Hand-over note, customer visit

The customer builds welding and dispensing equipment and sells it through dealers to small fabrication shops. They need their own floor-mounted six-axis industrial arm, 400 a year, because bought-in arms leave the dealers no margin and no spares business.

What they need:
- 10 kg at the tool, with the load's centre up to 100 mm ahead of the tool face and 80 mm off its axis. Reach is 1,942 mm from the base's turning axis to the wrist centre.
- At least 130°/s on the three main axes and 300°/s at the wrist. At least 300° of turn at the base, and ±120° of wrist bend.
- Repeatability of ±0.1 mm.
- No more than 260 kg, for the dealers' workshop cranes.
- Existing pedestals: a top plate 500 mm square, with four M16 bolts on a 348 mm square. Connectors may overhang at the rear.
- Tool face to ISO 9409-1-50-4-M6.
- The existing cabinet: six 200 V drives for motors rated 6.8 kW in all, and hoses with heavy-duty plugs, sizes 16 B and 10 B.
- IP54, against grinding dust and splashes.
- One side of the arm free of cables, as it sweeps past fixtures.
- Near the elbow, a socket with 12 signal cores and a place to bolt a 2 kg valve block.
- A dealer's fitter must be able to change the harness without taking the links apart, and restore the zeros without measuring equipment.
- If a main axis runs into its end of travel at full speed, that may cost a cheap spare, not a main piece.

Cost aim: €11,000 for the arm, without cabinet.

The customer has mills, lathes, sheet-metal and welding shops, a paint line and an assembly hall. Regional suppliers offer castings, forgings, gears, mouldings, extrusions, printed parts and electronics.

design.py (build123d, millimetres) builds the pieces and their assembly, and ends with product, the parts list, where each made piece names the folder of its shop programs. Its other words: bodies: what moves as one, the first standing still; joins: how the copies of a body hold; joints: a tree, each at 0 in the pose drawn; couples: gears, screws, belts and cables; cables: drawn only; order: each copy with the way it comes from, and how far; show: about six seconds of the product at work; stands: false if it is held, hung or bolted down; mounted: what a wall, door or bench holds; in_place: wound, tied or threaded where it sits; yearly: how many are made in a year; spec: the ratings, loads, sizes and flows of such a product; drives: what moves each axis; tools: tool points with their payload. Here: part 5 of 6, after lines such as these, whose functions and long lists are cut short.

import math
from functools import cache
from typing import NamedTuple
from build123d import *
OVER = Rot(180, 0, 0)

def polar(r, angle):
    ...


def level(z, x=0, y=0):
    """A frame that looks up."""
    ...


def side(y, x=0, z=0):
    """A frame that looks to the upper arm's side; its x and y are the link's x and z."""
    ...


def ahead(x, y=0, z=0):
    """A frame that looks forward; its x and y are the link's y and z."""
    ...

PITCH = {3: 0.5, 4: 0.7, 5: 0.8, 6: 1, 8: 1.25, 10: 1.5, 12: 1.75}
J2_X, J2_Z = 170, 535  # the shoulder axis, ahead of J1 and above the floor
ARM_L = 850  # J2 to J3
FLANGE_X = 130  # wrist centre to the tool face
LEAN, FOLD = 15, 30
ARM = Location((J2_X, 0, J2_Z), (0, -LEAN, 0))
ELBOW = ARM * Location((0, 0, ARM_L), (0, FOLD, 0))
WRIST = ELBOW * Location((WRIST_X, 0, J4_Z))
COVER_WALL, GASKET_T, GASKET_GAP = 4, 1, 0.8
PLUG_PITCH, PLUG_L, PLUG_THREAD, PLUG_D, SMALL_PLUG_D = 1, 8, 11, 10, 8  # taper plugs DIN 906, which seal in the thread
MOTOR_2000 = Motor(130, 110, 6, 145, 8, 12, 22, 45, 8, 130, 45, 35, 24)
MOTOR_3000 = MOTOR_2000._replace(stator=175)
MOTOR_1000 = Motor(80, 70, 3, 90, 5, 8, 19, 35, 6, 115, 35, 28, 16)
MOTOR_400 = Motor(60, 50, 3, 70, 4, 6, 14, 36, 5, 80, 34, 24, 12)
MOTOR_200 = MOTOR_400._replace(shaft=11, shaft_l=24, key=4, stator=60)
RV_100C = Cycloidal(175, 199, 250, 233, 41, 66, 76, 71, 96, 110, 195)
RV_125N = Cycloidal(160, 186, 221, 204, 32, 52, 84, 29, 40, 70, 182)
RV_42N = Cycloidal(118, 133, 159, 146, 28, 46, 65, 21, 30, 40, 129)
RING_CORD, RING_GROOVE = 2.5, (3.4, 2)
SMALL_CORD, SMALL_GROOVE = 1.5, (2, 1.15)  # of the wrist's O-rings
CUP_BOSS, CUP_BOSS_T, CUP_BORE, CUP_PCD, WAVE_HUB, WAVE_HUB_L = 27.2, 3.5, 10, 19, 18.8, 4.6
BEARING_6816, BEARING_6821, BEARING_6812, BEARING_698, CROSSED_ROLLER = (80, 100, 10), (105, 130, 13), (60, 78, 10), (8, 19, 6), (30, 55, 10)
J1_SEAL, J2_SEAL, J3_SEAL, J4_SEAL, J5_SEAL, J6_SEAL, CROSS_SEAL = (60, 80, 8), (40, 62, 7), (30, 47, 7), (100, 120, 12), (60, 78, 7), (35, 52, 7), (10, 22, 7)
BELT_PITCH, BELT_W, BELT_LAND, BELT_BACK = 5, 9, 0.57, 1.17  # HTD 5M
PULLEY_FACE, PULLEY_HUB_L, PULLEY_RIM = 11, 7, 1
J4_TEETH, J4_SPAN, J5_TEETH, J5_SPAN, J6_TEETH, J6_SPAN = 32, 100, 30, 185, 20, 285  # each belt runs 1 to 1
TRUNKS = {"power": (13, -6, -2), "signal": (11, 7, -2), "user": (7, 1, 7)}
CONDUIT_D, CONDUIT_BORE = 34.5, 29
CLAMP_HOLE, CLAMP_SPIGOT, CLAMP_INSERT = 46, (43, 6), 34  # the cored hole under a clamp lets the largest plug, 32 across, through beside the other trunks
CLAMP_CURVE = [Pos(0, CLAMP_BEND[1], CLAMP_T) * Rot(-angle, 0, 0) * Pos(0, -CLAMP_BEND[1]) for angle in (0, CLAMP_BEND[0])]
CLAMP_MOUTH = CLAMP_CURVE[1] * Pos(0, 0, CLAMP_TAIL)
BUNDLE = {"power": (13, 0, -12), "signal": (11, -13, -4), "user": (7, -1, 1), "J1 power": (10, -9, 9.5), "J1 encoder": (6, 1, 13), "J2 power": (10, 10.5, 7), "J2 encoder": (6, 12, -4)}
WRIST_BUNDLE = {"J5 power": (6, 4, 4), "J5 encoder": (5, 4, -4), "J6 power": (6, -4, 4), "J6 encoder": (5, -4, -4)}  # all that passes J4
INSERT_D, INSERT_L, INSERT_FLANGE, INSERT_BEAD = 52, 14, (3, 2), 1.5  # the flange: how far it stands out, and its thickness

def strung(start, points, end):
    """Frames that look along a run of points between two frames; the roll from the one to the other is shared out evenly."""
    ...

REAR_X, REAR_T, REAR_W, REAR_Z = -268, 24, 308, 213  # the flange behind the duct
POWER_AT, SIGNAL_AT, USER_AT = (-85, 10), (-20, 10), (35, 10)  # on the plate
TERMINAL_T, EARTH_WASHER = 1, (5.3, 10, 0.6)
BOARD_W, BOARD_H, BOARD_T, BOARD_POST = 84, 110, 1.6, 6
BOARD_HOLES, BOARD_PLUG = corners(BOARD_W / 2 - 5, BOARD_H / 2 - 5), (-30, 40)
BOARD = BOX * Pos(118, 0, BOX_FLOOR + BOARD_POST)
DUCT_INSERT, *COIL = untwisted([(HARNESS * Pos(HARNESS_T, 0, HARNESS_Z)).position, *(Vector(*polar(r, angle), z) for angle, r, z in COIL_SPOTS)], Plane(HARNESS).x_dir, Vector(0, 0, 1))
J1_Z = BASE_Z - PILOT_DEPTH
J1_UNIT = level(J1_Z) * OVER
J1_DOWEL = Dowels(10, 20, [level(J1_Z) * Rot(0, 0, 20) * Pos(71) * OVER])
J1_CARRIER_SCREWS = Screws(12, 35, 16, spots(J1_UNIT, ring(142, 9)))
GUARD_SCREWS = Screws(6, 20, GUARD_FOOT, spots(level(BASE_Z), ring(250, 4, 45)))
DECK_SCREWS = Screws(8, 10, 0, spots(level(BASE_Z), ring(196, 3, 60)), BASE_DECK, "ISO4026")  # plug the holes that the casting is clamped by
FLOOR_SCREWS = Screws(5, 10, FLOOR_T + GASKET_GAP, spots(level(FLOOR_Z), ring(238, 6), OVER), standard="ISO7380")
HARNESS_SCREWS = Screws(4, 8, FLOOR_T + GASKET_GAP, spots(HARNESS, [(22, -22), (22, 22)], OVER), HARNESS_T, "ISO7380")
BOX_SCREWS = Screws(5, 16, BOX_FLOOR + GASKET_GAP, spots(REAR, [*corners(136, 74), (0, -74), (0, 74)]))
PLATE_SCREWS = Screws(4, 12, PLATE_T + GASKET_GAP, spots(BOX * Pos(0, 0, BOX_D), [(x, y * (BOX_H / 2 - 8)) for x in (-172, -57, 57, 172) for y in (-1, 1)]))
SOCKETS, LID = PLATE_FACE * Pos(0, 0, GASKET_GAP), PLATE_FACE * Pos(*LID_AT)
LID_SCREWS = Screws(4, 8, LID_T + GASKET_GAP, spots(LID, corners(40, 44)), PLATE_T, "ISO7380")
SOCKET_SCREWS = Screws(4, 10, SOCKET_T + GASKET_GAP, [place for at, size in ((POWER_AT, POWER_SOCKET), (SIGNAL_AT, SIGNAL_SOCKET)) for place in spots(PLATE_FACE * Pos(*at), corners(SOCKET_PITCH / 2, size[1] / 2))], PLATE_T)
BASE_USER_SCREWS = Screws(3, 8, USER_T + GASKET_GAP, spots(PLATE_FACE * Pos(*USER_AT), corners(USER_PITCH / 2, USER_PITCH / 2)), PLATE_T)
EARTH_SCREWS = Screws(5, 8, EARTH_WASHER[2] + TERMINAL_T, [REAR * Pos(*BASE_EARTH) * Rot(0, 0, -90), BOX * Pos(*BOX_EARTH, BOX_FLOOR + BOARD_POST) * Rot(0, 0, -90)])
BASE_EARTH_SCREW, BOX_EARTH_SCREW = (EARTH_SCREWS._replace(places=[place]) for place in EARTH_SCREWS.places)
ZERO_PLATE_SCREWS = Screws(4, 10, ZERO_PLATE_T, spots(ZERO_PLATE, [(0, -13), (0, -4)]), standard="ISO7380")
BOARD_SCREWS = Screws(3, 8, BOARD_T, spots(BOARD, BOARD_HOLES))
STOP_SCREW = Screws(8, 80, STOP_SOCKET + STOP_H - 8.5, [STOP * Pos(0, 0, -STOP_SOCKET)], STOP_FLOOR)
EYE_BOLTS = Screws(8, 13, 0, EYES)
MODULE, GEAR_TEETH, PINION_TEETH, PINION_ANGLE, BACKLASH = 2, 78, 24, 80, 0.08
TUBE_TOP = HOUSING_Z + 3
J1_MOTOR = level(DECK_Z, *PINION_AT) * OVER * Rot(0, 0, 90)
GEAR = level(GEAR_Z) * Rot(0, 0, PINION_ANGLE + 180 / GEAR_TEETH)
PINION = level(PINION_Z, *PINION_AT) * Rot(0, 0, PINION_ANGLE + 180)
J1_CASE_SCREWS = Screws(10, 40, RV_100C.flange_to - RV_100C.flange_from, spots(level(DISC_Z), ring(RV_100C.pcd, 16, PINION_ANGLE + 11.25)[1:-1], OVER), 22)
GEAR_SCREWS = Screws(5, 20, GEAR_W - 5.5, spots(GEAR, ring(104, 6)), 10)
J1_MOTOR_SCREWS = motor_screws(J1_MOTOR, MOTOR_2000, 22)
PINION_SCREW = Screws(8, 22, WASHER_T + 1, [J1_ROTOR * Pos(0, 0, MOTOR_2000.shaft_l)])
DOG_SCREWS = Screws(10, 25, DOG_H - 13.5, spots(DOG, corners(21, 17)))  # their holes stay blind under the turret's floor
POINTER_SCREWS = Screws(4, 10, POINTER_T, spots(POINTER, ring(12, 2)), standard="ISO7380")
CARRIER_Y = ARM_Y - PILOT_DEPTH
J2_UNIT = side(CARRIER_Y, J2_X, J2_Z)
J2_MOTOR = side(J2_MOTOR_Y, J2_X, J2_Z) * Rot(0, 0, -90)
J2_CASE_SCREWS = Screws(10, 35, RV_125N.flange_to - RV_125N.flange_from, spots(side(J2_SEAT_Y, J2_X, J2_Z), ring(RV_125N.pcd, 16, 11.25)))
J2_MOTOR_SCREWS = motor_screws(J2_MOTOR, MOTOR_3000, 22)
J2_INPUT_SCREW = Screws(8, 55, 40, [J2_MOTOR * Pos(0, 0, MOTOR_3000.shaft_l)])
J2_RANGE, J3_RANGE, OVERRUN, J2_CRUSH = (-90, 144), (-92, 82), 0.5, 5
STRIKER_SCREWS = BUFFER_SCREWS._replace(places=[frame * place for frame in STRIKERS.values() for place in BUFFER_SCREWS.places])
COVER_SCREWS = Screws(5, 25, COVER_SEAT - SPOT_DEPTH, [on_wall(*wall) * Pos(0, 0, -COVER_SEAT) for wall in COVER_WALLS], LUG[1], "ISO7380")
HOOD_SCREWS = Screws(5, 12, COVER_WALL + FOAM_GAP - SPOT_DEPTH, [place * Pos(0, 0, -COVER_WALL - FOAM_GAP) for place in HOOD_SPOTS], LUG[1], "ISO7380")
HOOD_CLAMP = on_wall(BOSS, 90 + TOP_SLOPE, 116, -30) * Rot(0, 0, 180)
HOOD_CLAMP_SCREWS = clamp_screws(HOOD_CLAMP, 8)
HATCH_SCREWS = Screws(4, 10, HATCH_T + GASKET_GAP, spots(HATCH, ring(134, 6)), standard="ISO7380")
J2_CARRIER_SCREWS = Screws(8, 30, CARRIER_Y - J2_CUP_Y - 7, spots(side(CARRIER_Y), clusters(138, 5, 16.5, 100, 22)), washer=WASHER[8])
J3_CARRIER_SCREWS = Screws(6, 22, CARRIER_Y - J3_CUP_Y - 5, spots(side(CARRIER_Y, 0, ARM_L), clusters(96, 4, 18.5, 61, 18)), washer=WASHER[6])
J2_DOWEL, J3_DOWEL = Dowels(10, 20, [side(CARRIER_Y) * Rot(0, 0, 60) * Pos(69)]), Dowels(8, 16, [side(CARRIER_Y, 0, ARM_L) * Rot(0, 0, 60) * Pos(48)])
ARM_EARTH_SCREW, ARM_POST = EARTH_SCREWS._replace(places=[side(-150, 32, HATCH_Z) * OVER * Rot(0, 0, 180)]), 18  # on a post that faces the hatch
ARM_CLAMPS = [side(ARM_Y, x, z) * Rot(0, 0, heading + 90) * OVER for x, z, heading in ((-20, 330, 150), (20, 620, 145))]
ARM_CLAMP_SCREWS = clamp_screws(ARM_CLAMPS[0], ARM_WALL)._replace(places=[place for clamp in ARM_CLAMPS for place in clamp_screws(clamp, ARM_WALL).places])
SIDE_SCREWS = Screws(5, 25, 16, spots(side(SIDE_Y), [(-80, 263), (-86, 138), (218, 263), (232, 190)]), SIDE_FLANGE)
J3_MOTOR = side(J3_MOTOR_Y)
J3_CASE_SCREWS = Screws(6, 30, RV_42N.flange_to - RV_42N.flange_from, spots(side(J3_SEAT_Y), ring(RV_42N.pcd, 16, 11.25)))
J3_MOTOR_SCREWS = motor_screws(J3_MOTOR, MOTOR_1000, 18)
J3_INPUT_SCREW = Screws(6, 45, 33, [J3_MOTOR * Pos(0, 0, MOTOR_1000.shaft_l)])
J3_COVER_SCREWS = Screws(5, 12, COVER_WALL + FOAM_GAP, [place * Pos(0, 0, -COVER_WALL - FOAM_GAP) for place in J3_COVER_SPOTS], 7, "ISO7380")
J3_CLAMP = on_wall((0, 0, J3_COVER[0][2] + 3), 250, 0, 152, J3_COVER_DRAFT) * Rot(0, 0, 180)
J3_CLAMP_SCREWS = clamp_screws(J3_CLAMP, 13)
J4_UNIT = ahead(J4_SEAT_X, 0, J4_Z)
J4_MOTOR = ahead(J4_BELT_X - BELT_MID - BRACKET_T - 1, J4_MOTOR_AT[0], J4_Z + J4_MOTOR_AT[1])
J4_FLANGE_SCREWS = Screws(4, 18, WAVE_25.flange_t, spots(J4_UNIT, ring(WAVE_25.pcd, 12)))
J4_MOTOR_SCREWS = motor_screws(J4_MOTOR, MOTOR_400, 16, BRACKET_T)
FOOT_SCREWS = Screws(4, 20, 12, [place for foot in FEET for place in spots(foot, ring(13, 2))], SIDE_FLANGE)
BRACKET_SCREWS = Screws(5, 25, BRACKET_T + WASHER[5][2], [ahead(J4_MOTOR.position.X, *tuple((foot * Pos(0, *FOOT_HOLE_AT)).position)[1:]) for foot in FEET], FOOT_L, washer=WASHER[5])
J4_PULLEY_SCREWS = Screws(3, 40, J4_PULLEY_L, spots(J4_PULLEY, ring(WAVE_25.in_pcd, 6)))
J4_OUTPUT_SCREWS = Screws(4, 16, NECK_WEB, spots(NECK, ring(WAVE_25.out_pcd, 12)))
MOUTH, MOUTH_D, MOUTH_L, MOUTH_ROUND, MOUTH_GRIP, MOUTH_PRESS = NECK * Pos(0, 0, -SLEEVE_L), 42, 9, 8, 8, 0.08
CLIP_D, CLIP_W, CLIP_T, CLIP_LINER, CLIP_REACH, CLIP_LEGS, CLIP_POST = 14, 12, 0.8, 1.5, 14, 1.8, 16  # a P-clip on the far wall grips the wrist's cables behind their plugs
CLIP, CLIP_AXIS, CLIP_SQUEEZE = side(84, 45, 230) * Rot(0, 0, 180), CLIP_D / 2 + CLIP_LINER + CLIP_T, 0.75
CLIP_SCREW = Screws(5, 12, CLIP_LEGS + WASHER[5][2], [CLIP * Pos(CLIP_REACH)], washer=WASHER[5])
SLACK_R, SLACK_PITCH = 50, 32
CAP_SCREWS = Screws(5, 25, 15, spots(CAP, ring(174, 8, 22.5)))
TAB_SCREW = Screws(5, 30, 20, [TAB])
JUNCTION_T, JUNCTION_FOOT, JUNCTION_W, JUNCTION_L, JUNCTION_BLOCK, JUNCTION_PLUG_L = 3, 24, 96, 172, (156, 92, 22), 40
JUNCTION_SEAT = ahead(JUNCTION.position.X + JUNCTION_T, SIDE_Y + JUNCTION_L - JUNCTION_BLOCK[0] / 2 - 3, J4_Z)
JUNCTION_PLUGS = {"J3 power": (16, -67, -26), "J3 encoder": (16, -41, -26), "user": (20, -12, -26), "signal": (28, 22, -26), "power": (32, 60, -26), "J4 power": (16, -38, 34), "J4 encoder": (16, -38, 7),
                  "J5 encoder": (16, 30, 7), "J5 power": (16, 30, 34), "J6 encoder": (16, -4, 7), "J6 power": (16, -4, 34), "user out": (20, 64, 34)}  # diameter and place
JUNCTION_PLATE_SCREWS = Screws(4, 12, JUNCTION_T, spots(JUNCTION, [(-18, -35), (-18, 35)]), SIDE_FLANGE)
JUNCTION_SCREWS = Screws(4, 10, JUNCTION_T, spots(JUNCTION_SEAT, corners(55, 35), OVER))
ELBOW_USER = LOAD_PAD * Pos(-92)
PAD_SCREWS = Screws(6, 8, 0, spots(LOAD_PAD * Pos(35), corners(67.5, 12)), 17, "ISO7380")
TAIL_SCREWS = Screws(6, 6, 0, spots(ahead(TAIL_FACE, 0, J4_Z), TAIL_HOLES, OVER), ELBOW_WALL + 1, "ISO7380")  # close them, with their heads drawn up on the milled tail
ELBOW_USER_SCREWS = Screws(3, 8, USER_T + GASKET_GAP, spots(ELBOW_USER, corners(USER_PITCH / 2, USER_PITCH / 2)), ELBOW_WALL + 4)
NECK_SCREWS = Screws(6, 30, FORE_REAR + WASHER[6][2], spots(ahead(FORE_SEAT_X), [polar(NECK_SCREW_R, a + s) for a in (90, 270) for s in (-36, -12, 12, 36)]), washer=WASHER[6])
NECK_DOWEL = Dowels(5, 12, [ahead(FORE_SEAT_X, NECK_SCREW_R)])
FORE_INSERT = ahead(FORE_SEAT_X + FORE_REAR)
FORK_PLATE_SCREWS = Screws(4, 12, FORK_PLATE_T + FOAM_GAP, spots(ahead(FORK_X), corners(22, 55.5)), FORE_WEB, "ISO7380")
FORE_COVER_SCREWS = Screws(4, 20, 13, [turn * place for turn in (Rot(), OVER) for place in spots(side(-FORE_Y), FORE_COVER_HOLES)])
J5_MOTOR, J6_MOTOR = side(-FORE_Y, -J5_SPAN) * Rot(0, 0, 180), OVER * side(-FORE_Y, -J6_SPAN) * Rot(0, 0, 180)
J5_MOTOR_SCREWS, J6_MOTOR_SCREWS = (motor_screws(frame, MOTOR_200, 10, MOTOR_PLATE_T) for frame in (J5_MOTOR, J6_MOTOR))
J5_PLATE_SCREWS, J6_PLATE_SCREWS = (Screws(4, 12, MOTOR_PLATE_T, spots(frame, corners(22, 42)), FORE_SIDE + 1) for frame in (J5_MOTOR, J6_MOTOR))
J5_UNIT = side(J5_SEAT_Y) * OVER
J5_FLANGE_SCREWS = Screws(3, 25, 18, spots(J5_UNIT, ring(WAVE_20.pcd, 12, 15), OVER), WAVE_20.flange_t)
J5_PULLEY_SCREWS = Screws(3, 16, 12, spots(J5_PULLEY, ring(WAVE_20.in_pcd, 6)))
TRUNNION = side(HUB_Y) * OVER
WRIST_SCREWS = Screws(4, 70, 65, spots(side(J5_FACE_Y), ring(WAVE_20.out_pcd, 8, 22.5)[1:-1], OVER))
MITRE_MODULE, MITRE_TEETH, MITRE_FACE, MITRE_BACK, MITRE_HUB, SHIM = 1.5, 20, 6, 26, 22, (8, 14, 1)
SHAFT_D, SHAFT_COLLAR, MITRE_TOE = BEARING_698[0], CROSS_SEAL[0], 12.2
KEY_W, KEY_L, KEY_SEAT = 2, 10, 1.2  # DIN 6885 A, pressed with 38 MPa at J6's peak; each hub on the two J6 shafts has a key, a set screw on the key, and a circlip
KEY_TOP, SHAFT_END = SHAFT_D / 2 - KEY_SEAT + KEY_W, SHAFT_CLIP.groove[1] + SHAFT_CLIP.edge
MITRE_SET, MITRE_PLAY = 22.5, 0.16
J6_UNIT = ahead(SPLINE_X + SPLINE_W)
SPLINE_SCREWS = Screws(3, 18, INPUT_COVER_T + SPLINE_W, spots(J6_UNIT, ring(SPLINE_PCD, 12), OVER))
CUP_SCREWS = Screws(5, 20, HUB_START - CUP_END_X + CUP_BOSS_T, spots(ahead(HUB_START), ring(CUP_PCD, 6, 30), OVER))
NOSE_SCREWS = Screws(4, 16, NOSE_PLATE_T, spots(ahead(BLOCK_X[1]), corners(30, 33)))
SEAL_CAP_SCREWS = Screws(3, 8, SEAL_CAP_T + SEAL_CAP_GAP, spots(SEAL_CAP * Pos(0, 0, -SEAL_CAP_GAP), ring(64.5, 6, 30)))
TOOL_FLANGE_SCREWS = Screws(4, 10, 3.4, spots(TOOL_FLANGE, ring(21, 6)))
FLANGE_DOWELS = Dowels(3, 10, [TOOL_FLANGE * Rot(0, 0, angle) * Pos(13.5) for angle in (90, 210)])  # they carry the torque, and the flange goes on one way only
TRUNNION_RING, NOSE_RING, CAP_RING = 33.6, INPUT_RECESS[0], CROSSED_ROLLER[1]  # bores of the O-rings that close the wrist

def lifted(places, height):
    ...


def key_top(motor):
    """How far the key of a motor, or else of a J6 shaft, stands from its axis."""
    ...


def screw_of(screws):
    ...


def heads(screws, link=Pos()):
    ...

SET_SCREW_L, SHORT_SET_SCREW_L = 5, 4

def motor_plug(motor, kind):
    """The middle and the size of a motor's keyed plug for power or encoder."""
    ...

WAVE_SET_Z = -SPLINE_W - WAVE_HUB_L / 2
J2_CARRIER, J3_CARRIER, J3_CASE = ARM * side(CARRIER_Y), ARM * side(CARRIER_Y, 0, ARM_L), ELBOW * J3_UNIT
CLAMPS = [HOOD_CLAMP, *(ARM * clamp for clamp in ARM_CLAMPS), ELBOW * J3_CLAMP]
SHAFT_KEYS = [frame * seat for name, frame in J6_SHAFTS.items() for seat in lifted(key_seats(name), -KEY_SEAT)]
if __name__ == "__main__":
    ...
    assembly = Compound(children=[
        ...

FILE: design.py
        *[place * screw_of(SPLINE_SCREWS) for place in heads(SPLINE_SCREWS, WRIST)],  # Spline screw
        *[place * screw_of(SEAL_CAP_SCREWS) for place in heads(SEAL_CAP_SCREWS, WRIST)],  # Seal cap screw
        *[place * screw_of(CUP_SCREWS) for place in heads(CUP_SCREWS, WRIST)],  # Cup screw
        *[place * screw_of(TOOL_FLANGE_SCREWS) for place in heads(TOOL_FLANGE_SCREWS, WRIST)],  # Tool flange screw
    ])


# ------------------------------------------------------------------ product

LINKS = {"base": Pos(), "turret": Pos(), "upper arm": ARM, "elbow": ELBOW, "forearm": WRIST, "wrist": WRIST}

# each set of screws, with the body that it moves with and the link that it is drawn on
SCREWS = {
    "Floor screw": (FLOOR_SCREWS, "base", Pos()), "Harness screw": (HARNESS_SCREWS, "base", Pos()), "Deck screw": (DECK_SCREWS, "base", Pos()),
    "Lid screw": (LID_SCREWS, "base", Pos()), "Guard screw": (GUARD_SCREWS, "base", Pos()), "Stop screw": (STOP_SCREW, "base", Pos()),
    "Box screw": (BOX_SCREWS, "base", Pos()), "Plate screw": (PLATE_SCREWS, "base", Pos()), "Socket screw": (SOCKET_SCREWS, "base", Pos()),
    "Base socket screw": (BASE_USER_SCREWS, "base", Pos()), "Earth screw": (EARTH_SCREWS, "base", Pos()), "Board screw": (BOARD_SCREWS, "base", Pos()),
    "J1 carrier screw": (J1_CARRIER_SCREWS, "base", Pos()), "J1 case screw": (J1_CASE_SCREWS, "turret", Pos()), "Gear screw": (GEAR_SCREWS, "J1 gear", Pos()),
    "Pinion screw": (PINION_SCREW, "J1 rotor", Pos()), "J1 motor screw": (J1_MOTOR_SCREWS, "turret", Pos()), "Dog screw": (DOG_SCREWS, "turret", Pos()),
    "Pointer screw": (POINTER_SCREWS, "turret", Pos()), "J2 case screw": (J2_CASE_SCREWS, "turret", Pos()), "J2 motor screw": (J2_MOTOR_SCREWS, "turret", Pos()),
    "J2 input screw": (J2_INPUT_SCREW, "J2 rotor", Pos()), "Zero plate screw": (ZERO_PLATE_SCREWS, "base", Pos()), "Shoulder cover screw": (COVER_SCREWS, "turret", Pos()),
    "Hood screw": (HOOD_SCREWS, "turret", Pos()), "Hood clamp screw": (HOOD_CLAMP_SCREWS, "turret", Pos()), "J2 carrier screw": (J2_CARRIER_SCREWS, "upper arm", ARM),
    "J3 carrier screw": (J3_CARRIER_SCREWS, "upper arm", ARM), "Striker screw": (STRIKER_SCREWS, "upper arm", ARM), "Arm clamp screw": (ARM_CLAMP_SCREWS, "upper arm", ARM),
    "J3 case screw": (J3_CASE_SCREWS, "elbow", ELBOW), "J3 motor screw": (J3_MOTOR_SCREWS, "elbow", ELBOW), "J3 input screw": (J3_INPUT_SCREW, "J3 rotor", ELBOW),
    "Arm earth screw": (ARM_EARTH_SCREW, "upper arm", ARM), "J3 cover screw": (J3_COVER_SCREWS, "elbow", ELBOW), "J3 clamp screw": (J3_CLAMP_SCREWS, "elbow", ELBOW),
    "Side cover screw": (SIDE_SCREWS, "elbow", ELBOW), "Junction plate screw": (JUNCTION_PLATE_SCREWS, "elbow", ELBOW), "Junction screw": (JUNCTION_SCREWS, "elbow", ELBOW),
    "Elbow socket screw": (ELBOW_USER_SCREWS, "elbow", ELBOW), "Pad screw": (PAD_SCREWS, "elbow", ELBOW), "Tail screw": (TAIL_SCREWS, "elbow", ELBOW),
    "Bracket screw": (BRACKET_SCREWS, "elbow", ELBOW), "J4 motor screw": (J4_MOTOR_SCREWS, "elbow", ELBOW), "J4 flange screw": (J4_FLANGE_SCREWS, "elbow", ELBOW),
    "J4 pulley screw": (J4_PULLEY_SCREWS, "J4 input", ELBOW), "J4 output screw": (J4_OUTPUT_SCREWS, "forearm", ELBOW), "Cap screw": (CAP_SCREWS, "elbow", ELBOW),
    "Tab screw": (TAB_SCREW, "elbow", ELBOW), "Neck screw": (NECK_SCREWS, "forearm", WRIST), "Fork plate screw": (FORK_PLATE_SCREWS, "forearm", WRIST),
    "Forearm cover screw": (FORE_COVER_SCREWS, "forearm", WRIST), "J5 motor screw": (J5_MOTOR_SCREWS, "forearm", WRIST), "J6 motor screw": (J6_MOTOR_SCREWS, "forearm", WRIST),
    "J5 plate screw": (J5_PLATE_SCREWS, "forearm", WRIST), "J6 plate screw": (J6_PLATE_SCREWS, "forearm", WRIST), "J5 flange screw": (J5_FLANGE_SCREWS, "forearm", WRIST),
    "J5 pulley screw": (J5_PULLEY_SCREWS, "J5 input", WRIST), "Wrist screw": (WRIST_SCREWS, "wrist", WRIST), "Nose screw": (NOSE_SCREWS, "wrist", WRIST),
    "Spline screw": (SPLINE_SCREWS, "wrist", WRIST), "Seal cap screw": (SEAL_CAP_SCREWS, "wrist", WRIST), "Cup screw": (CUP_SCREWS, "flange", WRIST),
    "Tool flange screw": (TOOL_FLANGE_SCREWS, "flange", WRIST), "Foot screw": (FOOT_SCREWS, "elbow", ELBOW), "Hatch screw": (HATCH_SCREWS, "upper arm", ARM),
    "Clip screw": (CLIP_SCREW, "elbow", ELBOW),
}
DOWELS = {"J1 dowel": J1_DOWEL, "J2 dowel": J2_DOWEL, "J3 dowel": J3_DOWEL, "Neck dowel": NECK_DOWEL, "Flange dowel": FLANGE_DOWELS}


def xyz(vector):
    return [round(value, 3) for value in vector]


def way_of(frame):
    return xyz(Plane(frame).z_dir)


def one(*names):
    return [name if name.rpartition("-")[2].isdigit() else f"{name}-1" for name in names]


def numbered(name, *numbers):
    return [f"{name}-{k}" for k in numbers]


def motor_of(name, k=1):
    return [f"{name} motor {part}-{k}" for part in ("stator", "brake", "encoder")]


def fasteners(name):
    """The names of a set's pieces, in the order that they go on."""
    return [name.replace("screw", "washer")] * any(SCREWS[name][0].washer) + [name]


def body(name, *copies):
    return one(*copies) + [f"{piece}-{k + 1}" for screw, (screws, on, link) in SCREWS.items() if on == name for piece in fasteners(screw) for k in range(len(screws.places))]


def threads(screws, frame):
    """The tapped holes that a set of screws finds in a bought part."""
    return [{"male": False, "d": screws.d, "pitch": PITCH[screws.d], "from": xyz(place.position), "to": xyz((place * Pos(0, 0, -screws.thread)).position)} for place in screws.within(frame).places]


def set_thread(d, z, start, end):
    return [{"male": False, "d": d, "pitch": PITCH[d], "from": [start, 0, z], "to": [end, 0, z]}]


def made(name, material, finish):
    return {name: {"folder": name.lower().replace(" ", "_"), "material": material, "finish": finish}}


def bought(name, sold_as, material, finish, grams, tapped=None, **more):
    return {name: {"bought": sold_as, "material": material, "finish": finish, "grams": round(grams, 1), **({"threads": tapped} if tapped else {}), **more}}


def servo(name, rating, grams, motor, end_screw=0):
    sold_as = f"AC servo motor {rating}, 5000 rpm at most, {motor.square} mm frame, IP65, with shaft seal, 24 V holding brake and 23-bit multi-turn encoder"
    end = [{"male": False, "d": end_screw, "pitch": PITCH[end_screw], "from": [0, 0, motor.shaft_l], "to": [0, 0, motor.shaft_l - 2.5 * end_screw]}] if end_screw else None
    return {**bought(f"{name} motor stator", sold_as, "steel", "black paint", 0.62 * grams), **bought(f"{name} motor brake", sold_as, "steel", "dark grey paint", 0.16 * grams),
            **bought(f"{name} motor encoder", sold_as, "PBT-GF30", "black plastic", 0.04 * grams), **bought(f"{name} motor rotor", sold_as, "steel", "bright steel", 0.18 * grams, end)}


def cycloidal(name, sold_as, unit, grams, carrier_threads, input_threads=None):
    return {**bought(f"{name} reducer case", sold_as, "alloy steel", "blackened steel", grams[0]), **bought(f"{name} reducer carrier", sold_as, "alloy steel", "grey steel", grams[1], carrier_threads),
            **bought(f"{name} reducer input", sold_as, "alloy steel", "bright steel", grams[2], input_threads),
            f"{name} face O-ring": {"bought": f"ORING {unit.face_ring}x{RING_CORD}"}, f"{name} case O-ring": {"bought": f"ORING {unit.body_ring}x{RING_CORD}"}}


def strain_wave(name, sold_as, grams, tapped):
    return {key: value for part, mass, holes in zip(("housing", "output", "input"), grams, tapped) for key, value in bought(f"{name} reducer {part}", sold_as, "alloy steel", "grey steel", mass, holes).items()}


def bearing(name, kind, size, grams):
    sold_as = f"{kind} {size[0]} x {size[1]} x {size[2]}"
    return {**bought(f"{name} inner ring", sold_as, "bearing steel", "ground steel", 0.3 * grams), **bought(f"{name} outer ring", sold_as, "bearing steel", "ground steel", 0.7 * grams)}


def lip_seal(name, size, grams):
    return bought(f"{name} seal", f"rotary shaft seal {size[0]} x {size[1]} x {size[2]}, type A, FKM", "rubber FKM", "black rubber", grams)


def pulley(name, teeth, motor, grams):
    seat = key_top(motor)
    return bought(name, f"timing pulley HTD 5M, {teeth} teeth, 9 mm belt, bore {motor.shaft if motor else SHAFT_D} with keyway", "aluminium 6061", "aluminium", grams, set_thread(4, PULLEY_HUB_L / 2, seat, seat + SET_SCREW_L + 0.5))


def belt(name, teeth, span):
    length = teeth * BELT_PITCH + 2 * span
    return bought(f"{name} belt", f"timing belt HTD 5M, 9 wide, endless, {length} long", "rubber", "black rubber", 0.031 * length, flexible=True)


def gasket(name, grams):
    return bought(f"{name} gasket", f"flat gasket of the {name.lower()}, NBR, {GASKET_T} thick", RUBBER, "black rubber", grams)


def washer(name, grams):
    screws = SCREWS[f"{name} screw"][0]
    return bought(f"{name} washer", f"washer ISO 7092 M{screws.d}, 300 HV, {' x '.join(map(str, screws.washer))}", "steel", "blackened steel", grams)


def plug(name, d, grams, kind="taper screw plug DIN906"):
    thread = {"male": True, "d": d, "pitch": PLUG_PITCH, "taper": "1:16", "from": [0, 0, 0], "to": [0, 0, -PLUG_L]}
    return bought(name, f"{kind} M{d}x{PLUG_PITCH}, steel, hexagon socket {d // 2}", "mild steel S235", "blackened steel", grams, [thread])


def hinge(name, on, moves, frame, limits=None, turn=1):
    return {"name": name, "type": "hinge", "on": on, "moves": moves, "at": xyz(frame.position), "axis": xyz(Plane(frame).z_dir * turn), **({"range": list(limits)} if limits else {})}


def geared(follows, drive, ratio, between, **how):
    return {"follows": follows, "drive": drive, **({"ratio": round(ratio, 4)} if ratio else {}), "between": one(*between), **how}


def put(frame, travel, *copies):
    """A step in which the copies come down the frame's z."""
    return {"put": [copy if copy[0] == "@" else one(copy)[0] for copy in copies], "from": way_of(frame), "travel": travel}


def first(*copies):
    return {"put": one(*copies)}


def driven(*names, travel=0):
    """Steps that drive sets of screws home, one step for each way that they look."""
    steps = {}
    for name in names:
        screws, _, link = SCREWS[name]
        for piece in fasteners(name):
            for k, place in enumerate(screws.places):
                steps.setdefault((piece, *way_of(link * place)), put(link * place, travel or screws.length + 2))["put"].append(f"{piece}-{k + 1}")
    return list(steps.values())


def keyed(k, way, hub):
    """Steps that fit a key to a J6 shaft, then the hub, and then its circlip."""
    return put(SHAFT_KEYS[k - 1], 5, f"Shaft key-{k}"), put(way, 25, hub), put(way, 5, f"Shaft circlip-{k}")


def group(name, *steps):
    return {"group": name, "steps": list(steps)}


def clamp_steps(k):
    """A cable clamp takes its insert, and is set on its wall."""
    place = CLAMPS[k - 1]
    return group(f"clamp {k}", first(f"Cable clamp-{k}"), put(place * OVER, 15, f"Clamp insert-{k}")), put(place, 10, f"@clamp {k}")


def cable(d, finish, *stretches):
    return {"d": d, "finish": finish, "through": [point for stretch in stretches for point in stretch]}


def via(on, *points, frame=Pos()):
    """Points (x, y, z, and the way onward) of a cable on a link."""
    place = LINKS[on] * frame
    return [[on, xyz((place * Pos(*point[:3])).position), xyz(((place * Pos(*point[3:])).position - place.position).normalized())] for point in points]


def into(on, frame, motor, kind, mouth):
    """The end of a cable in a motor's plug, whose mouth is turned the way given."""
    middle, size = motor_plug(motor, kind)
    return via(on, (*(middle + Vector(*(a * b / 2 for a, b in zip(mouth, size)))), *(-a for a in mouth)), frame=frame)


def along(on, frames, place=(0, 0)):
    """A cable's points, at its place in each of the frames that its bundle runs through."""
    return [point for frame in frames for point in via(on, (*place, 0, 0, 0, 1), frame=frame)]


def through_clamp(clamp, way):
    """Frames through a clamp from its spigot to its mouth; they run and look outward, or else inward."""
    frames = [clamp * frame for frame in (level(-CLAMP_SPIGOT[1]), *CLAMP_CURVE, CLAMP_MOUTH)]
    return frames if way > 0 else [frame * OVER for frame in frames[::-1]]


def from_socket(name, at, height=0):
    """From a socket on the connector plate through the duct, once round the drum and up the J1 tube."""
    start, place = (SOCKETS * Pos(at[0], at[1] - height, -15)).position, BUNDLE[name][1:]
    gripped = [(*place, z, 0, 0, 1) for z in (-INSERT_L, INSERT_FLANGE[1])]
    return (via("base", (*start, 1, 0, 0), (REAR_X + REAR_T, start.Y, start.Z, 1, 0, 0)) + via("base", (*place, -INSERT_L - 40, 0, 0, 1), *gripped, frame=DUCT_INSERT)
            + along("base", COIL, place) + via("turret", *gripped, frame=level(TUBE_TOP)))

def at_junction(name, way=1):
    """A lead where it leaves its plug on the junction block, or enters it."""
    return via("elbow", (*JUNCTION_PLUGS[name][1:], JUNCTION_BLOCK[2] + JUNCTION_PLUG_L, 0, 0, way), frame=JUNCTION_SEAT)


def at_stud(on, screw):
    return via(on, (0, 19, EARTH_WASHER[2] + 3, 0, -1, 0), frame=screw.places[0])


HOOD_EXIT, ARM_ENTRY, ARM_EXIT, J3_ENTRY = (through_clamp(clamp, way) for clamp, way in zip((HOOD_CLAMP, *ARM_CLAMPS, J3_CLAMP), (1, -1, 1, -1)))
# the conduits, 1,040 and 820 long, stand in free bows beside the upper arm; over the whole ranges they bend at R105 and R95 or more
J2_BOW = strung(ARM.inverse() * HOOD_EXIT[-1], [(-88, 121, 265), (-108, 248, 259), (-191, 344, 261), (-304, 334, 311), (-324, 226, 370), (-250, 124, 391), (-146, 48, 380)], ARM_ENTRY[0])
J3_BOW = strung(ARM_EXIT[-1], [(-87, 29, 642), (-171, 66, 599), (-247, 111, 547), (-300, 194, 525), (-294, 282, 569), (-235, 301, 647), (-169, 255, 709)], ARM.inverse() * ELBOW * J3_ENTRY[0])
TURRET_RUN = strung(level(TUBE_TOP) * Rot(0, 0, 180), [(8, -12, 450), (18, -22, J2_Z), (34, -28, 610)], HOOD_EXIT[0])
ARM_RUN = strung(ARM_ENTRY[-1], [(-22, -140, 352), (-23, -154, 398), (-13, -130, 480), (9, -151, 570), (18, -133, 606)], ARM_EXIT[0])


def j2_loop(place=(0, 0), skip=0):
    """A way past J2, through the clamp at each end; the conduit skips the clamps' feet."""
    return along("turret", HOOD_EXIT[skip:] + [ARM * frame for frame in J2_BOW[:4]], place) + along("upper arm", J2_BOW[4:] + ARM_ENTRY[:len(ARM_ENTRY) - skip], place)


def j3_loop(place=(0, 0), skip=0):
    return along("upper arm", ARM_EXIT[skip:] + J3_BOW[:4], place) + along("elbow", [ELBOW.inverse() * ARM * frame for frame in J3_BOW[4:]] + J3_ENTRY[:len(J3_ENTRY) - skip], place)


def to_upper_arm(name, socket):
    place = TRUNKS[name][1:]
    return from_socket(name, socket) + along("turret", TURRET_RUN, place) + j2_loop(place) + along("upper arm", ARM_RUN[:2], place)


def trunk(name, finish, socket, lane, shift):
    """A trunk from the base to the junction in the elbow; it passes under the J3 motor in its own lane."""
    d, *place = TRUNKS[name]
    return cable(d, finish, to_upper_arm(name, socket), along("upper arm", ARM_RUN[2:], place), j3_loop(place),
                 via("elbow", (15, lane, -52, 1, -0.2, 0), (74, lane - 42, -26, 0.45, -0.8, 0.45), (100, shift - 6, 50, 0.05, -0.5, 0.85), (95, 1.2 * shift - 12, 120, -0.3, 0, 1)), at_junction(name, -1))


# from the clip the wrist's cables make two slack turns, so that J4 twists 1.1 m of them
SLACK = ahead(CLIP.position.X, CLIP.position.Y - CLIP_AXIS - SLACK_R, CLIP.position.Z)
SLACK_SPOTS = [(SLACK * Pos(*polar(SLACK_R, -45 * k), SLACK_PITCH * k / 8)).position for k in range(1, 17)]
CLIP_GRIP = [CLIP * Pos(0, y, CLIP_AXIS) * Rot(-90, 0, 0) for y in (-CLIP_W / 2, CLIP_W / 2)]
SLEEVE_ENTRY = MOUTH * Pos(0, 0, -MOUTH_L)
J4_SLACK = strung(CLIP_GRIP[1], [*SLACK_SPOTS, (128, 55, 194), (152, 16, 194)], SLEEVE_ENTRY)


def through_j4(name):
    _, y, z = WRIST_BUNDLE[name]
    place = (CLIP_SQUEEZE * y, CLIP_SQUEEZE * z)
    return (along("elbow", [*strung(ahead(-15, 0, 220), [(32, 28, 268)], CLIP_GRIP[0]), *CLIP_GRIP, *J4_SLACK, SLEEVE_ENTRY], place)
            + along("forearm", lifted([FORE_INSERT], -INSERT_L) + lifted([FORE_INSERT], INSERT_FLANGE[1]), (y, z)))


RED, BLACK, ORANGE, GREEN, GREY, EARTH = "#e0201a paint", "#17171a paint", "#e8731a plastic", "#2f8f46 plastic", "#707478 plastic", "#b8c42a plastic"
IRON, CAST_ALLOY, BAR_ALLOY, SHEET_ALLOY, SHEET_STEEL, RUBBER = "ductile iron", "aluminium A356", "aluminium 6061-T6", "aluminium 5052-H32", "mild steel S235", "rubber NBR"
RATIOS = {"J1": 36.75, "J2": 121, "J3": 121, "J4": 80, "J5": 80, "J6": 50}
J4_AXIS, J5_AXIS, J6_AXIS = ELBOW * J4_UNIT, WRIST * J5_UNIT, WRIST * J6_UNIT
ABOVE, BELOW, NEAR, FAR = level(0), OVER, side(0), side(0) * OVER
FRONT, BACK = J4_AXIS, J4_AXIS * OVER

product = {
    "name": "Six-axis arm",
    "yearly": 400,
    "pieces": {
        **made("Base", IRON, BLACK), **made("Floor plate", SHEET_STEEL, BLACK), **made("Harness bracket", SHEET_STEEL, "zinc steel"), **made("Guard ring", CAST_ALLOY, BLACK), **made("Connector box", CAST_ALLOY, BLACK),
        **made("Box gasket", RUBBER, "black rubber"), **made("Connector plate", SHEET_ALLOY, BLACK), **made("Battery board", "FR4", "#1d6b35 plastic"),
        **made("Floor gasket", RUBBER, "black rubber"), **made("Duct gasket", RUBBER, "black rubber"), **made("Battery lid", SHEET_ALLOY, BLACK), **made("Lid gasket", RUBBER, "black rubber"),
        **made("Zero plate", SHEET_ALLOY, BLACK), **made("Stop post", "alloy steel 42CrMo4", "blackened steel"), **made("Stop rubber", RUBBER, "black rubber"),
        **made("Turret", IRON, RED), **made("Shoulder cover", CAST_ALLOY, RED), **made("Hood", CAST_ALLOY, RED), **made("Stop dog", "alloy steel 42CrMo4", "blackened steel"), **made("Zero pointer", SHEET_STEEL, BLACK),
        **made("Cable tube", "steel C45", "bright steel"), **made("Tube liner", "acetal (POM)", "white plastic"),
        **made("Centre gear", "case-hardening steel 16MnCr5", "ground steel"), **made("Pinion", "case-hardening steel 16MnCr5", "ground steel"),
        **made("Upper arm", CAST_ALLOY, RED), **made("Arm strip", SHEET_ALLOY, "#242628 paint"), **made("J2 buffer", SHEET_STEEL, "blackened steel"), **made("J3 buffer", SHEET_STEEL, "blackened steel"),
        **made("Arm hatch", SHEET_ALLOY, RED), **made("Hatch gasket", RUBBER, "black rubber"),
        **made("Elbow housing", CAST_ALLOY, RED), **made("J3 cover", CAST_ALLOY, RED), **made("Side cover", CAST_ALLOY, RED), **made("Side gasket", "foam", "black foam"),
        **made("Junction plate", SHEET_STEEL, "zinc steel"), **made("Motor bracket", BAR_ALLOY, "aluminium"), **made("Bracket foot", BAR_ALLOY, "aluminium"), **made("J4 pulley", BAR_ALLOY, "aluminium"),
        **made("Neck", BAR_ALLOY, BLACK), **made("Cable sleeve", "acetal (POM)", "white plastic"), **made("Sleeve mouth", "acetal (POM)", "white plastic"),
        **made("Nose cap", BAR_ALLOY, RED), **made("Zero tab", BAR_ALLOY, RED),
        **made("Forearm", CAST_ALLOY, "#c4c6c8 paint"), **made("Forearm cover", CAST_ALLOY, RED), **made("Forearm gasket", "foam", "black foam"), **made("Fork plate", SHEET_ALLOY, BLACK),
        **made("Fork gasket", "foam", "black foam"), **made("Motor plate", SHEET_STEEL, "zinc steel"), **made("J5 pulley", BAR_ALLOY, "aluminium"),
        **made("Wrist body", BAR_ALLOY, BLACK), **made("Trunnion", "steel C45", "bright steel"), **made("Cross shaft", "stainless steel 303", "bright steel"), **made("Nose shaft", "stainless steel 303", "bright steel"),
        **made("Input cover", BAR_ALLOY, "aluminium"), **made("Wrist nose", BAR_ALLOY, BLACK), **made("Clamp ring", "steel C45", "bright steel"), **made("Output hub", "steel C45", "bright steel"),
        **made("Seal cap", BAR_ALLOY, BLACK), **made("Tool flange", "stainless steel 303", "bright steel"),

        **servo("J1", "2 kW 200 V 3000 rpm 6.4 N m", 8200, MOTOR_2000, PINION_SCREW.d), **servo("J2", "3 kW 200 V 3000 rpm 9.55 N m", 10800, MOTOR_3000, J2_INPUT_SCREW.d),
        **servo("J3", "1 kW 200 V 3000 rpm 3.2 N m", 3900, MOTOR_1000, J3_INPUT_SCREW.d), **servo("J4", "400 W 200 V 3000 rpm 1.27 N m", 1800, MOTOR_400), **servo("Wrist", "200 W 200 V 3000 rpm 0.64 N m", 1350, MOTOR_200),
        **cycloidal("J1", "cycloidal reducer, RV type, frame size 100C, hollow, 36.75 to 1, 980 N m", RV_100C, (8900, 9200, 1400), threads(J1_CARRIER_SCREWS, J1_UNIT), threads(GEAR_SCREWS, J1_UNIT)),
        **cycloidal("J2", "cycloidal reducer, RV type, frame size 125N, 121 to 1, 1225 N m", RV_125N, (6000, 7500, 450), threads(J2_CARRIER_SCREWS, side(CARRIER_Y))),
        **cycloidal("J3", "cycloidal reducer, RV type, frame size 42N, 121 to 1, 412 N m", RV_42N, (2600, 3500, 190), threads(J3_CARRIER_SCREWS, side(CARRIER_Y, 0, ARM_L))),
        **strain_wave("J4", "strain wave reducer, hollow shaft, size 25 with piloted output, 80 to 1, 63 N m", (1343, 420, 285), (None, threads(J4_OUTPUT_SCREWS, J4_UNIT), threads(J4_PULLEY_SCREWS, J4_UNIT))),
        **strain_wave("J5", "strain wave reducer, hollow shaft, size 20 with tapped flange, 80 to 1, 34 N m", (829, 270, 201), [threads(screws, J5_UNIT) for screws in (J5_FLANGE_SCREWS, WRIST_SCREWS, J5_PULLEY_SCREWS)]),
        **bought("J6 circular spline", CUP_SET := "strain wave reducer, size 17 cup set with Oldham coupling, bore 8 with keyway and set screw, 50 to 1, 16 N m", "cast iron", "grey steel", 75), **bought("J6 flexspline", CUP_SET, "alloy steel", "bright steel", 30),
        **bought("J6 wave generator", CUP_SET, "bearing steel", "bright steel", 45, set_thread(3, WAVE_SET_Z, KEY_TOP, WAVE_HUB / 2)),
        **bought("Mitre gear", "mitre gear module 1.5, 20 teeth, hardened steel, bore 8 with keyway", "steel C45", "blackened steel", 43, set_thread(4, MITRE_SET, KEY_TOP, MITRE_HUB / 2)),
        **bought("Shaft key", f"parallel key DIN6885 A {KEY_W} x {KEY_W} x {KEY_L}, steel C45", "steel C45", "bright steel", 0.3),
        **bought("Shaft circlip", "shaft circlip DIN 471 8 x 0.8, groove 7.6 x 0.9", "spring steel", "blackened spring steel", 0.2, flexible=True),
        **pulley("J4 motor pulley", J4_TEETH, MOTOR_400, 68), **pulley("J5 motor pulley", J5_TEETH, MOTOR_200, 60), **pulley("J6 motor pulley", J6_TEETH, MOTOR_200, 28), **pulley("J6 pulley", J6_TEETH, None, 26),
        **belt("J4", J4_TEETH, J4_SPAN), **belt("J5", J5_TEETH, J5_SPAN), **belt("J6", J6_TEETH, J6_SPAN),
        **bearing("Gear bearing", "thin section ball bearing 6816,", BEARING_6816, 150), **bearing("Neck bearing", "thin section ball bearing 6821,", BEARING_6821, 330),
        **bearing("Wrist bearing", "thin section ball bearing 6812,", BEARING_6812, 105), **bearing("Output bearing", "crossed roller bearing", CROSSED_ROLLER, 120),
        "Shaft bearing inner ring": {"bought": "BEARING 698"}, "Shaft bearing outer ring": {"bought": "BEARING 698"},
        **lip_seal("J1", J1_SEAL, 36), **lip_seal("J2", J2_SEAL, 26), **lip_seal("J3", J3_SEAL, 16), **lip_seal("J4", J4_SEAL, 91), **lip_seal("J5", J5_SEAL, 29), **lip_seal("J6", J6_SEAL, 18),
        **lip_seal("Cross shaft", CROSS_SEAL, 5), **{f"{name} O-ring": {"bought": f"ORING {d}x{SMALL_CORD}"} for name, d in (("Trunnion", TRUNNION_RING), ("Nose", NOSE_RING), ("Cap", CAP_RING))},
        **bought("Shim", "shim ring 8 x 14 x 1, steel, DIN 988", "steel", "bright steel", 0.8), **bought("Pinion washer", "shaft end washer M8, 9 x 28 x 5, steel hardened to 350 HV", "steel", "blackened steel", 22),
        **bought("Eye bolt", "eye bolt DIN580 M8, 140 kg, steel C15E", "forged steel C15E", "blackened steel", 47, [{"male": True, "d": 8, "pitch": PITCH[8], "from": [0, 0, -EYE_BOLTS.length], "to": [0, 0, 0]}]),
        **plug("Grease plug", PLUG_D, 3.9), **plug("Wrist plug", SMALL_PLUG_D, 2.5), **plug("Drain plug", PLUG_D, 3.5, "drain and breather plug with sintered filter, taper thread"),
        **washer("J2 carrier", 1.5), **washer("J3 carrier", 0.8), **washer("Bracket", 0.3), **washer("Neck", 0.8), **washer("Clip", 0.3),
        **bought("Neck circlip", "shaft circlip DIN 471 105 x 4, groove 101 x 4.15", "spring steel", "blackened spring steel", 80),
        **bought("Earth washer", "toothed lock washer DIN 6797 A M5, 5.3 x 10 x 0.6", "spring steel", "zinc steel", 0.2),
        **{name: {"bought": f"ISO2338 {dowels.d}x{dowels.length}"} for name, dowels in DOWELS.items()},
        **bought("Power socket", "heavy-duty connector, bulkhead housing 16 B, 40 contacts + earth, 16 A 500 V", "aluminium", "grey paint", 260),
        **bought("Encoder socket", "heavy-duty connector, bulkhead housing 10 B, 42 contacts, 10 A 250 V", "aluminium", "grey paint", 200),
        **bought("User socket", "circular flange socket, 12 contacts, 3 A 60 V", "zinc", "nickel", 28), **bought("Earth terminal", "crimp ring terminal M5, 4 mm2", "copper", "tin", 2),
        **bought("Cable clamp", "split flange elbow 45 degrees for corrugated conduit size 29, with bend guard and flange seal, IP65", "PA6-GF30", "black plastic", 130),
        **bought("Clamp insert", "split strain relief insert for three cables, 34 across", "rubber EPDM", "black rubber", 9),
        **bought("Cable clip", P_CLIP := "P-clip 14 mm, band 12 wide, rubber-lined steel, M5", "steel", "zinc steel", 6.3), **bought("Clip liner", P_CLIP, "rubber", "black rubber", 1.5, flexible=True),
        **bought("Harness insert", "split round cable entry insert for seven cables, 52 across", "rubber EPDM", "black rubber", 34),
        **bought("Forearm insert", "split round cable entry insert for four cables, 58 across", "rubber EPDM", "black rubber", 52),
        **gasket("Power socket", 2.2), **gasket("Encoder socket", 2), **gasket("User socket", 0.4),
        **bought("Side spacer", "spacer ring 5.3 x 10 x 2, steel", "steel", "zinc steel", 0.9), **bought("Forearm spacer", SPACER_RING := "spacer ring 4.3 x 8 x 2, steel", "steel", "zinc steel", 0.6),
        **bought("Fork spacer", SPACER_RING, "steel", "zinc steel", 0.6),
        **bought("Shoulder seal", "self-adhesive foam strip 8 x 10, soft closed-cell EPDM, cut to length and butted", "foam", "black foam", 12),
        **bought("Hood seal", "self-adhesive foam tape 4 x 3, closed-cell EPDM, cut to length", "foam", "black foam", 1),
        **bought("Foam tape", "self-adhesive foam tape 15 x 3, closed-cell EPDM, cut to length", "foam", "black foam", 4),
        **bought("Junction block", "harness junction block with keyed plugs, 20 A 300 V", "PBT-GF30", "grey plastic", 450, threads(JUNCTION_SCREWS, JUNCTION_SEAT)),
        "Set screw": {"bought": f"ISO4026 M4x{SET_SCREW_L}", "finish": "blackened steel"}, "Generator set screw": {"bought": f"ISO4026 M3x{SHORT_SET_SCREW_L}", "finish": "blackened steel"},
        **{name: {"bought": f"{screws.standard} M{screws.d}x{screws.length}", "finish": "blackened steel"} for name, (screws, _, _) in SCREWS.items()},
    },
    "bodies": {
        "base": [],
        "turret": body("turret", "Turret", "Cable tube", "Tube liner", "Harness insert-2", "Shoulder cover", "Hood", "Stop dog", "Zero pointer", "J1 reducer case", "J1 case O-ring", "Gear bearing outer ring", *motor_of("J1"), *motor_of("J2"),
                       "J2 reducer case", "J2 case O-ring", "J2 seal", "Cable clamp-1", "Clamp insert-1", "Shoulder seal", "Hood seal", *numbered("Grease plug", 1, 2, 3), *numbered("Drain plug", 1, 2)),
        "J1 gear": body("J1 gear", "Centre gear", "J1 reducer input", "Gear bearing inner ring"),
        "J1 rotor": body("J1 rotor", "J1 motor rotor", "Pinion", "Pinion washer"),
        "upper arm": body("upper arm", "Upper arm", "Arm strip", "J2 reducer carrier", "J2 face O-ring", "J3 reducer carrier", "J3 face O-ring", *numbered("Cable clamp", 2, 3), *numbered("Grease plug", 4, 5),
                          "J2 buffer", "J3 buffer", "Arm hatch", "Hatch gasket", *numbered("Clamp insert", 2, 3), "J2 dowel", "J3 dowel", "Earth washer-3", "Earth terminal-3"),
        "J2 rotor": body("J2 rotor", "J2 motor rotor", "J2 reducer input"),
        "elbow": body("elbow", "Elbow housing", "J3 cover", "Foam tape", "User socket gasket-2", "Side cover", "Side gasket", *numbered("Side spacer", 1, 2, 3, 4),
                      "Junction plate", "Junction block", "Motor bracket", "Nose cap", "Zero tab", "J3 reducer case", "J3 case O-ring", "J3 seal",
                      *motor_of("J3"), *motor_of("J4"), "J4 belt", "J4 reducer housing", "Neck bearing outer ring", "J4 seal", "User socket-2", "Cable clamp-4", *numbered("Bracket foot", 1, 2), "Grease plug-6",
                      "Clamp insert-4", "Cable clip", "Clip liner"),
        "J3 rotor": body("J3 rotor", "J3 motor rotor", "J3 reducer input"),
        "J4 rotor": body("J4 rotor", "J4 motor rotor", "J4 motor pulley", "Set screw-1"),
        "J4 input": body("J4 input", "J4 reducer input", "J4 pulley"),
        "forearm": body("forearm", "Forearm", "Neck", "Cable sleeve", "Sleeve mouth", "J4 reducer output", "Neck bearing inner ring", "Forearm insert", "Fork plate", "Fork gasket", *numbered("Forearm cover", 1, 2), *numbered("Forearm gasket", 1, 2),
                        *numbered("Forearm spacer", *range(1, 13)), *numbered("Fork spacer", 1, 2, 3, 4), "Neck circlip", "Neck dowel",
                        *numbered("Motor plate", 1, 2), *motor_of("Wrist", 1), *motor_of("Wrist", 2), "J5 belt", "J6 belt", "J5 reducer housing", "Wrist bearing outer ring", "J5 seal"),
        "J5 rotor": body("J5 rotor", "Wrist motor rotor-1", "J5 motor pulley", "Set screw-2"),
        "J5 input": body("J5 input", "J5 reducer input", "J5 pulley"),
        "J6 rotor": body("J6 rotor", "Wrist motor rotor-2", "J6 motor pulley", "Set screw-3"),
        "wrist": body("wrist", "Wrist body", "Trunnion", "J5 reducer output", "Wrist bearing inner ring", "Input cover", "J6 circular spline", "Wrist nose", "Output bearing outer ring", "Seal cap", "J6 seal",
                      *numbered("Shaft bearing outer ring", 1, 2, 3, 4), "Cross shaft seal", "Trunnion O-ring", "Nose O-ring", "Cap O-ring", *numbered("Wrist plug", 1, 2)),
        "J6 cross shaft": body("J6 cross shaft", "Cross shaft", "J6 pulley", "Mitre gear-1", "Shim-1", *numbered("Shaft bearing inner ring", 1, 2), *numbered("Set screw", 4, 5),
                               *numbered("Shaft key", 1, 2), *numbered("Shaft circlip", 1, 2)),
        "J6 input": body("J6 input", "Nose shaft", "J6 wave generator", "Generator set screw", "Mitre gear-2", "Shim-2", *numbered("Shaft bearing inner ring", 3, 4), "Set screw-6",
                         *numbered("Shaft key", 3, 4), *numbered("Shaft circlip", 3, 4)),
        "flange": body("flange", "Tool flange", "Output hub", "Clamp ring", "J6 flexspline", "Output bearing inner ring", *numbered("Flange dowel", 1, 2)),
    },
    "joins": [
        *([*one(piece, seat), "press"] for piece, seat in (
            ("Cable tube", "Turret"), ("Harness insert-1", "Harness bracket"), ("Harness insert-2", "Cable tube"), ("Forearm insert", "Forearm"),
            ("J1 seal", "Base"), ("J2 seal", "Turret"), ("J3 seal", "Elbow housing"), ("J4 seal", "Nose cap"), ("J5 seal", "Forearm"), ("J6 seal", "Seal cap"),
            ("Cross shaft seal", "Trunnion"), ("Stop rubber", "Stop post"), ("Sleeve mouth", "Cable sleeve"), *((f"Clamp insert-{k}", f"Cable clamp-{k}") for k in (1, 2, 3, 4)),
            # the dowels are m6 in H7 holes
            ("J1 dowel", "J1 reducer carrier"), ("J2 dowel", "J2 reducer carrier"), ("J3 dowel", "J3 reducer carrier"), ("Neck dowel", "Neck"), ("Flange dowel-1", "Output hub"), ("Flange dowel-2", "Output hub"),
            ("Gear bearing inner ring", "Centre gear"), ("Neck bearing inner ring", "Neck"), ("Wrist bearing inner ring", "Trunnion"),
            *((f"Shaft bearing inner ring-{k}", "Cross shaft" if k < 3 else "Nose shaft") for k in (1, 2, 3, 4)))),
        ["Arm strip-1", "Upper arm-1", "glue"], ["Foam tape-1", "Elbow housing-1", "glue"], ["Shoulder seal-1", "Shoulder cover-1", "glue"], ["Hood seal-1", "Hood-1", "glue"], ["Neck circlip-1", "Neck-1", "snap"],
        *([f"Shaft circlip-{k}", "Cross shaft-1" if k < 3 else "Nose shaft-1", "snap"] for k in (1, 2, 3, 4)),
        *([f"Deck screw-{k + 1}", "Base-1", "glue"] for k in range(len(DECK_SCREWS.places))),  # headless, so they are set in locking sealant
    ],
    "joints": [
        hinge("J1", "base", "turret", level(J1_Z), (-170, 170)),
        hinge("J2", "turret", "upper arm", J2_UNIT, [end + LEAN for end in J2_RANGE], -1),
        hinge("J3", "upper arm", "elbow", J3_CASE, [end - FOLD for end in J3_RANGE], -1),
        hinge("J4", "elbow", "forearm", J4_AXIS, (-195, 195)),
        hinge("J5", "forearm", "wrist", J5_AXIS, (-135, 135)),
        hinge("J6", "wrist", "flange", J6_AXIS, (-360, 360)),
        hinge("J1 gear", "turret", "J1 gear", GEAR), hinge("J1 rotor", "turret", "J1 rotor", PINION),
        hinge("J2 rotor", "turret", "J2 rotor", J2_MOTOR, turn=-1), hinge("J3 rotor", "elbow", "J3 rotor", ELBOW * J3_MOTOR, turn=-1),
        hinge("J4 input", "elbow", "J4 input", J4_AXIS), hinge("J4 rotor", "elbow", "J4 rotor", ELBOW * J4_MOTOR),
        hinge("J5 input", "forearm", "J5 input", J5_AXIS), hinge("J5 rotor", "forearm", "J5 rotor", WRIST * J5_MOTOR, turn=-1),
        hinge("J6 input", "wrist", "J6 input", J6_AXIS), hinge("J6 cross shaft", "wrist", "J6 cross shaft", WRIST * TRUNNION), hinge("J6 rotor", "forearm", "J6 rotor", WRIST * J6_MOTOR),
    ],
    "couples": [
        geared("J1 gear", "J1", RATIOS["J1"], ("J1 reducer input", "J1 reducer carrier"), unit=True),
        geared("J1 rotor", "J1 gear", -GEAR_TEETH / PINION_TEETH, ("Pinion", "Centre gear")),
        geared("J2 rotor", "J2", RATIOS["J2"], ("J2 reducer input", "J2 reducer carrier"), unit=True),
        geared("J3 rotor", "J3", -RATIOS["J3"], ("J3 reducer input", "J3 reducer carrier"), unit=True),
        geared("J4 input", "J4", -RATIOS["J4"], ("J4 reducer input", "J4 reducer output"), unit=True),
        geared("J4 rotor", "J4 input", None, ("J4 motor pulley", "J4 pulley"), belt="J4 belt-1"),
        geared("J5 input", "J5", -RATIOS["J5"], ("J5 reducer input", "J5 reducer output"), unit=True),
        geared("J5 rotor", "J5 input", None, ("J5 motor pulley", "J5 pulley"), belt="J5 belt-1"),
        geared("J6 input", "J6", -RATIOS["J6"], ("J6 wave generator", "J6 flexspline"), unit=True),
        geared("J6 cross shaft", "J6 input", -1, ("Mitre gear-1", "Mitre gear-2")),
        # J5 carries the cross shaft round too, so the J6 motor turns once more with each turn of J5
        geared("J6 rotor", "J6 cross shaft", None, ("J6 motor pulley", "J6 pulley"), belt="J6 belt-1"),
    ],
    # torques: the lesser of the reducer's rating and of motor x ratio x efficiency (0.85 cycloidal, 0.7 strain wave)
    "drives": [
        {"joint": "J1", "by": one("J1 motor stator", "J1 motor rotor"), "rated": 640, "peak": 1900, "speed": 150, "brake": True},
        {"joint": "J2", "by": one("J2 motor stator", "J2 motor rotor"), "rated": 980, "peak": 2940, "speed": 150, "brake": True},
        {"joint": "J3", "by": one("J3 motor stator", "J3 motor rotor"), "rated": 325, "peak": 980, "speed": 150, "brake": True},
        {"joint": "J4", "by": one("J4 motor stator", "J4 motor rotor"), "rated": 63, "peak": 137, "speed": 335, "brake": True},
        {"joint": "J5", "by": ["Wrist motor stator-1", "Wrist motor rotor-1"], "rated": 34, "peak": 74, "speed": 335, "brake": True},
        {"joint": "J6", "by": ["Wrist motor stator-2", "Wrist motor rotor-2"], "rated": 16, "peak": 34, "speed": 540, "brake": True, "with": "J5"},
    ],
    "tools": [{"on": "Tool flange-1", "at": xyz((WRIST * Pos(FLANGE_X)).position), "payload_kg": 10}],
    # Supply, all from the control cabinet, whose two-channel stop circuit cuts the drives and lets the brakes close, and whose drives trip on overload:
    #   motors    six drives of 200 V AC; 12, 17, 6, 3, 2 and 2 A, three times that for a moment. Power socket, then the J1 and J2 power cables (2.5 mm2, two contacts a phase),
    #             and the power trunk (1.5 and 0.75 mm2) to the junction block, which feeds J3, J4 and, through the J4 sleeve, J5 and J6
    #   brakes    24 V DC, 3.2 A in all, one switched output each; a pair of cores in each motor's power cable
    #   encoders  5 V DC, 0.9 A in all, a serial input of each drive. Encoder socket, then the J1 and J2 encoder cables and the signal trunk to the junction block
    #   back-up   3.6 V from the battery board in the connector box, to each encoder's battery pair at the encoder socket
    #   user      12 cores of 0.3 mm2, 24 V DC, 2 A, from the socket on the base to the socket on the elbow
    #   earth     4 mm2 from the power socket to a stud on the base and one in the connector box; a core of the power trunk to a stud in the upper arm, and a core to each motor's frame
    "cables": [
        trunk("power", ORANGE, POWER_AT, 151, 14), trunk("signal", GREEN, SIGNAL_AT, 139, -2), trunk("user", GREY, USER_AT, 126, -16),
        cable(10, ORANGE, from_socket("J1 power", POWER_AT, 20), via("turret", (-42, 22, 455, 0, 0, 1)), into("turret", J1_MOTOR, MOTOR_2000, "power", (0, 1, 0))),
        cable(6, GREEN, from_socket("J1 encoder", SIGNAL_AT, 18), via("turret", (-28, 5, 500, 0, 0, 1)), into("turret", J1_MOTOR, MOTOR_2000, "encoder", (0, 1, 0))),
        cable(10, ORANGE, from_socket("J2 power", POWER_AT, -20), via("turret", (60, 8, 405, 1, 0, 0.1), (104, 55, 415, 0, 1, 0), (104, 155, 440, 0, 1, 0.3)), into("turret", J2_MOTOR, MOTOR_3000, "power", (0, -1, 0))),
        cable(6, GREEN, from_socket("J2 encoder", SIGNAL_AT, -18), via("turret", (60, -4, 392, 1, 0, 0.1), (118, 55, 400, 0, 1, 0), (118, 205, 425, 0, 1, 0.4)), into("turret", J2_MOTOR, MOTOR_3000, "encoder", (0, -1, 0))),
        cable(8, ORANGE, at_junction("J3 power"), via("elbow", (50, -48, 165, 1, 0, -0.5), (112, -30, 95, 0.2, 0.2, -1), (115, 25, 52, 0, 1, -0.2), (100, 85, 20, -0.3, 1, -0.4)), into("elbow", J3_MOTOR, MOTOR_1000, "power", (1, 0, 0))),
        cable(6, GREEN, at_junction("J3 encoder"), via("elbow", (60, -55, 175, 1, 0, -0.5), (124, -35, 100, 0.2, 0.2, -1), (117, 25, 64, 0, 1, -0.1), (100, 120, 25, -0.3, 1, -0.4)), into("elbow", J3_MOTOR, MOTOR_1000, "encoder", (1, 0, 0))),
        cable(6, ORANGE, at_junction("J4 power"), via("elbow", (40, -46, 240, 1, 0.2, 0), (83, -36, 229, 1, 0, -0.3)), into("elbow", J4_MOTOR, MOTOR_400, "power", (1, 0, 0))),
        cable(5, GREEN, at_junction("J4 encoder"), via("elbow", (47, -41, 219, 1, 0, 0.3)), into("elbow", J4_MOTOR, MOTOR_400, "encoder", (1, 0, 0))),
        cable(6, ORANGE, at_junction("J5 power"), through_j4("J5 power"), via("forearm", (-335, 6, 42, 1, 0, 0.1), (-255, 4, 42, 1, 0, 0)), into("forearm", J5_MOTOR, MOTOR_200, "power", (0, -1, 0))),
        cable(5, GREEN, at_junction("J5 encoder"), through_j4("J5 encoder"), via("forearm", (-335, 25, -42, 1, 0.1, -0.1), (-255, 38, -42, 1, 0, 0)), into("forearm", J5_MOTOR, MOTOR_200, "encoder", (0, 1, 0))),
        cable(6, ORANGE, at_junction("J6 power"), through_j4("J6 power"), into("forearm", J6_MOTOR, MOTOR_200, "power", (1, 0, 0))),
        cable(5, GREEN, at_junction("J6 encoder"), through_j4("J6 encoder"), into("forearm", J6_MOTOR, MOTOR_200, "encoder", (1, 0, 0))),
        cable(7, GREY, at_junction("user out"), via("elbow", (10, 47, 208, 0, 0, -1), (-12, 56, 183, -0.8, 0.6, 0)), via("elbow", (0, 0, GASKET_GAP - 14, 0, 0, 1), frame=ELBOW_USER)),
        cable(4, EARTH, via("base", (POWER_AT[0] - 12, POWER_AT[1] - 36, -15, -0.6, 0, -1), frame=SOCKETS), at_stud("base", BOX_EARTH_SCREW)),
        cable(4, EARTH, via("base", (POWER_AT[0], POWER_AT[1] + 36, -15, 0, 0, -1), frame=SOCKETS), at_stud("base", BASE_EARTH_SCREW)),
        cable(4, EARTH, to_upper_arm("power", POWER_AT), via("upper arm", (-8, -138, 490, 0.1, 0, 1), (12, -144, 516, 1, 0, 0)), at_stud("upper arm", ARM_EARTH_SCREW)),  # a core of the power trunk, which leaves its sheath in the arm
        cable(3, "#c02020 plastic", via("base", (*BOARD_PLUG, BOARD_T + 8, -1, 0, 0), frame=BOARD), via("base", (SIGNAL_AT[0] + 17, SIGNAL_AT[1] + 22, -10, -1, 0, 0), frame=SOCKETS)),
        *(cable(CONDUIT_D, "black plastic", loop(skip=2)) for loop in (j2_loop, j3_loop)),  # the two conduits, of polyamide 12
    ],
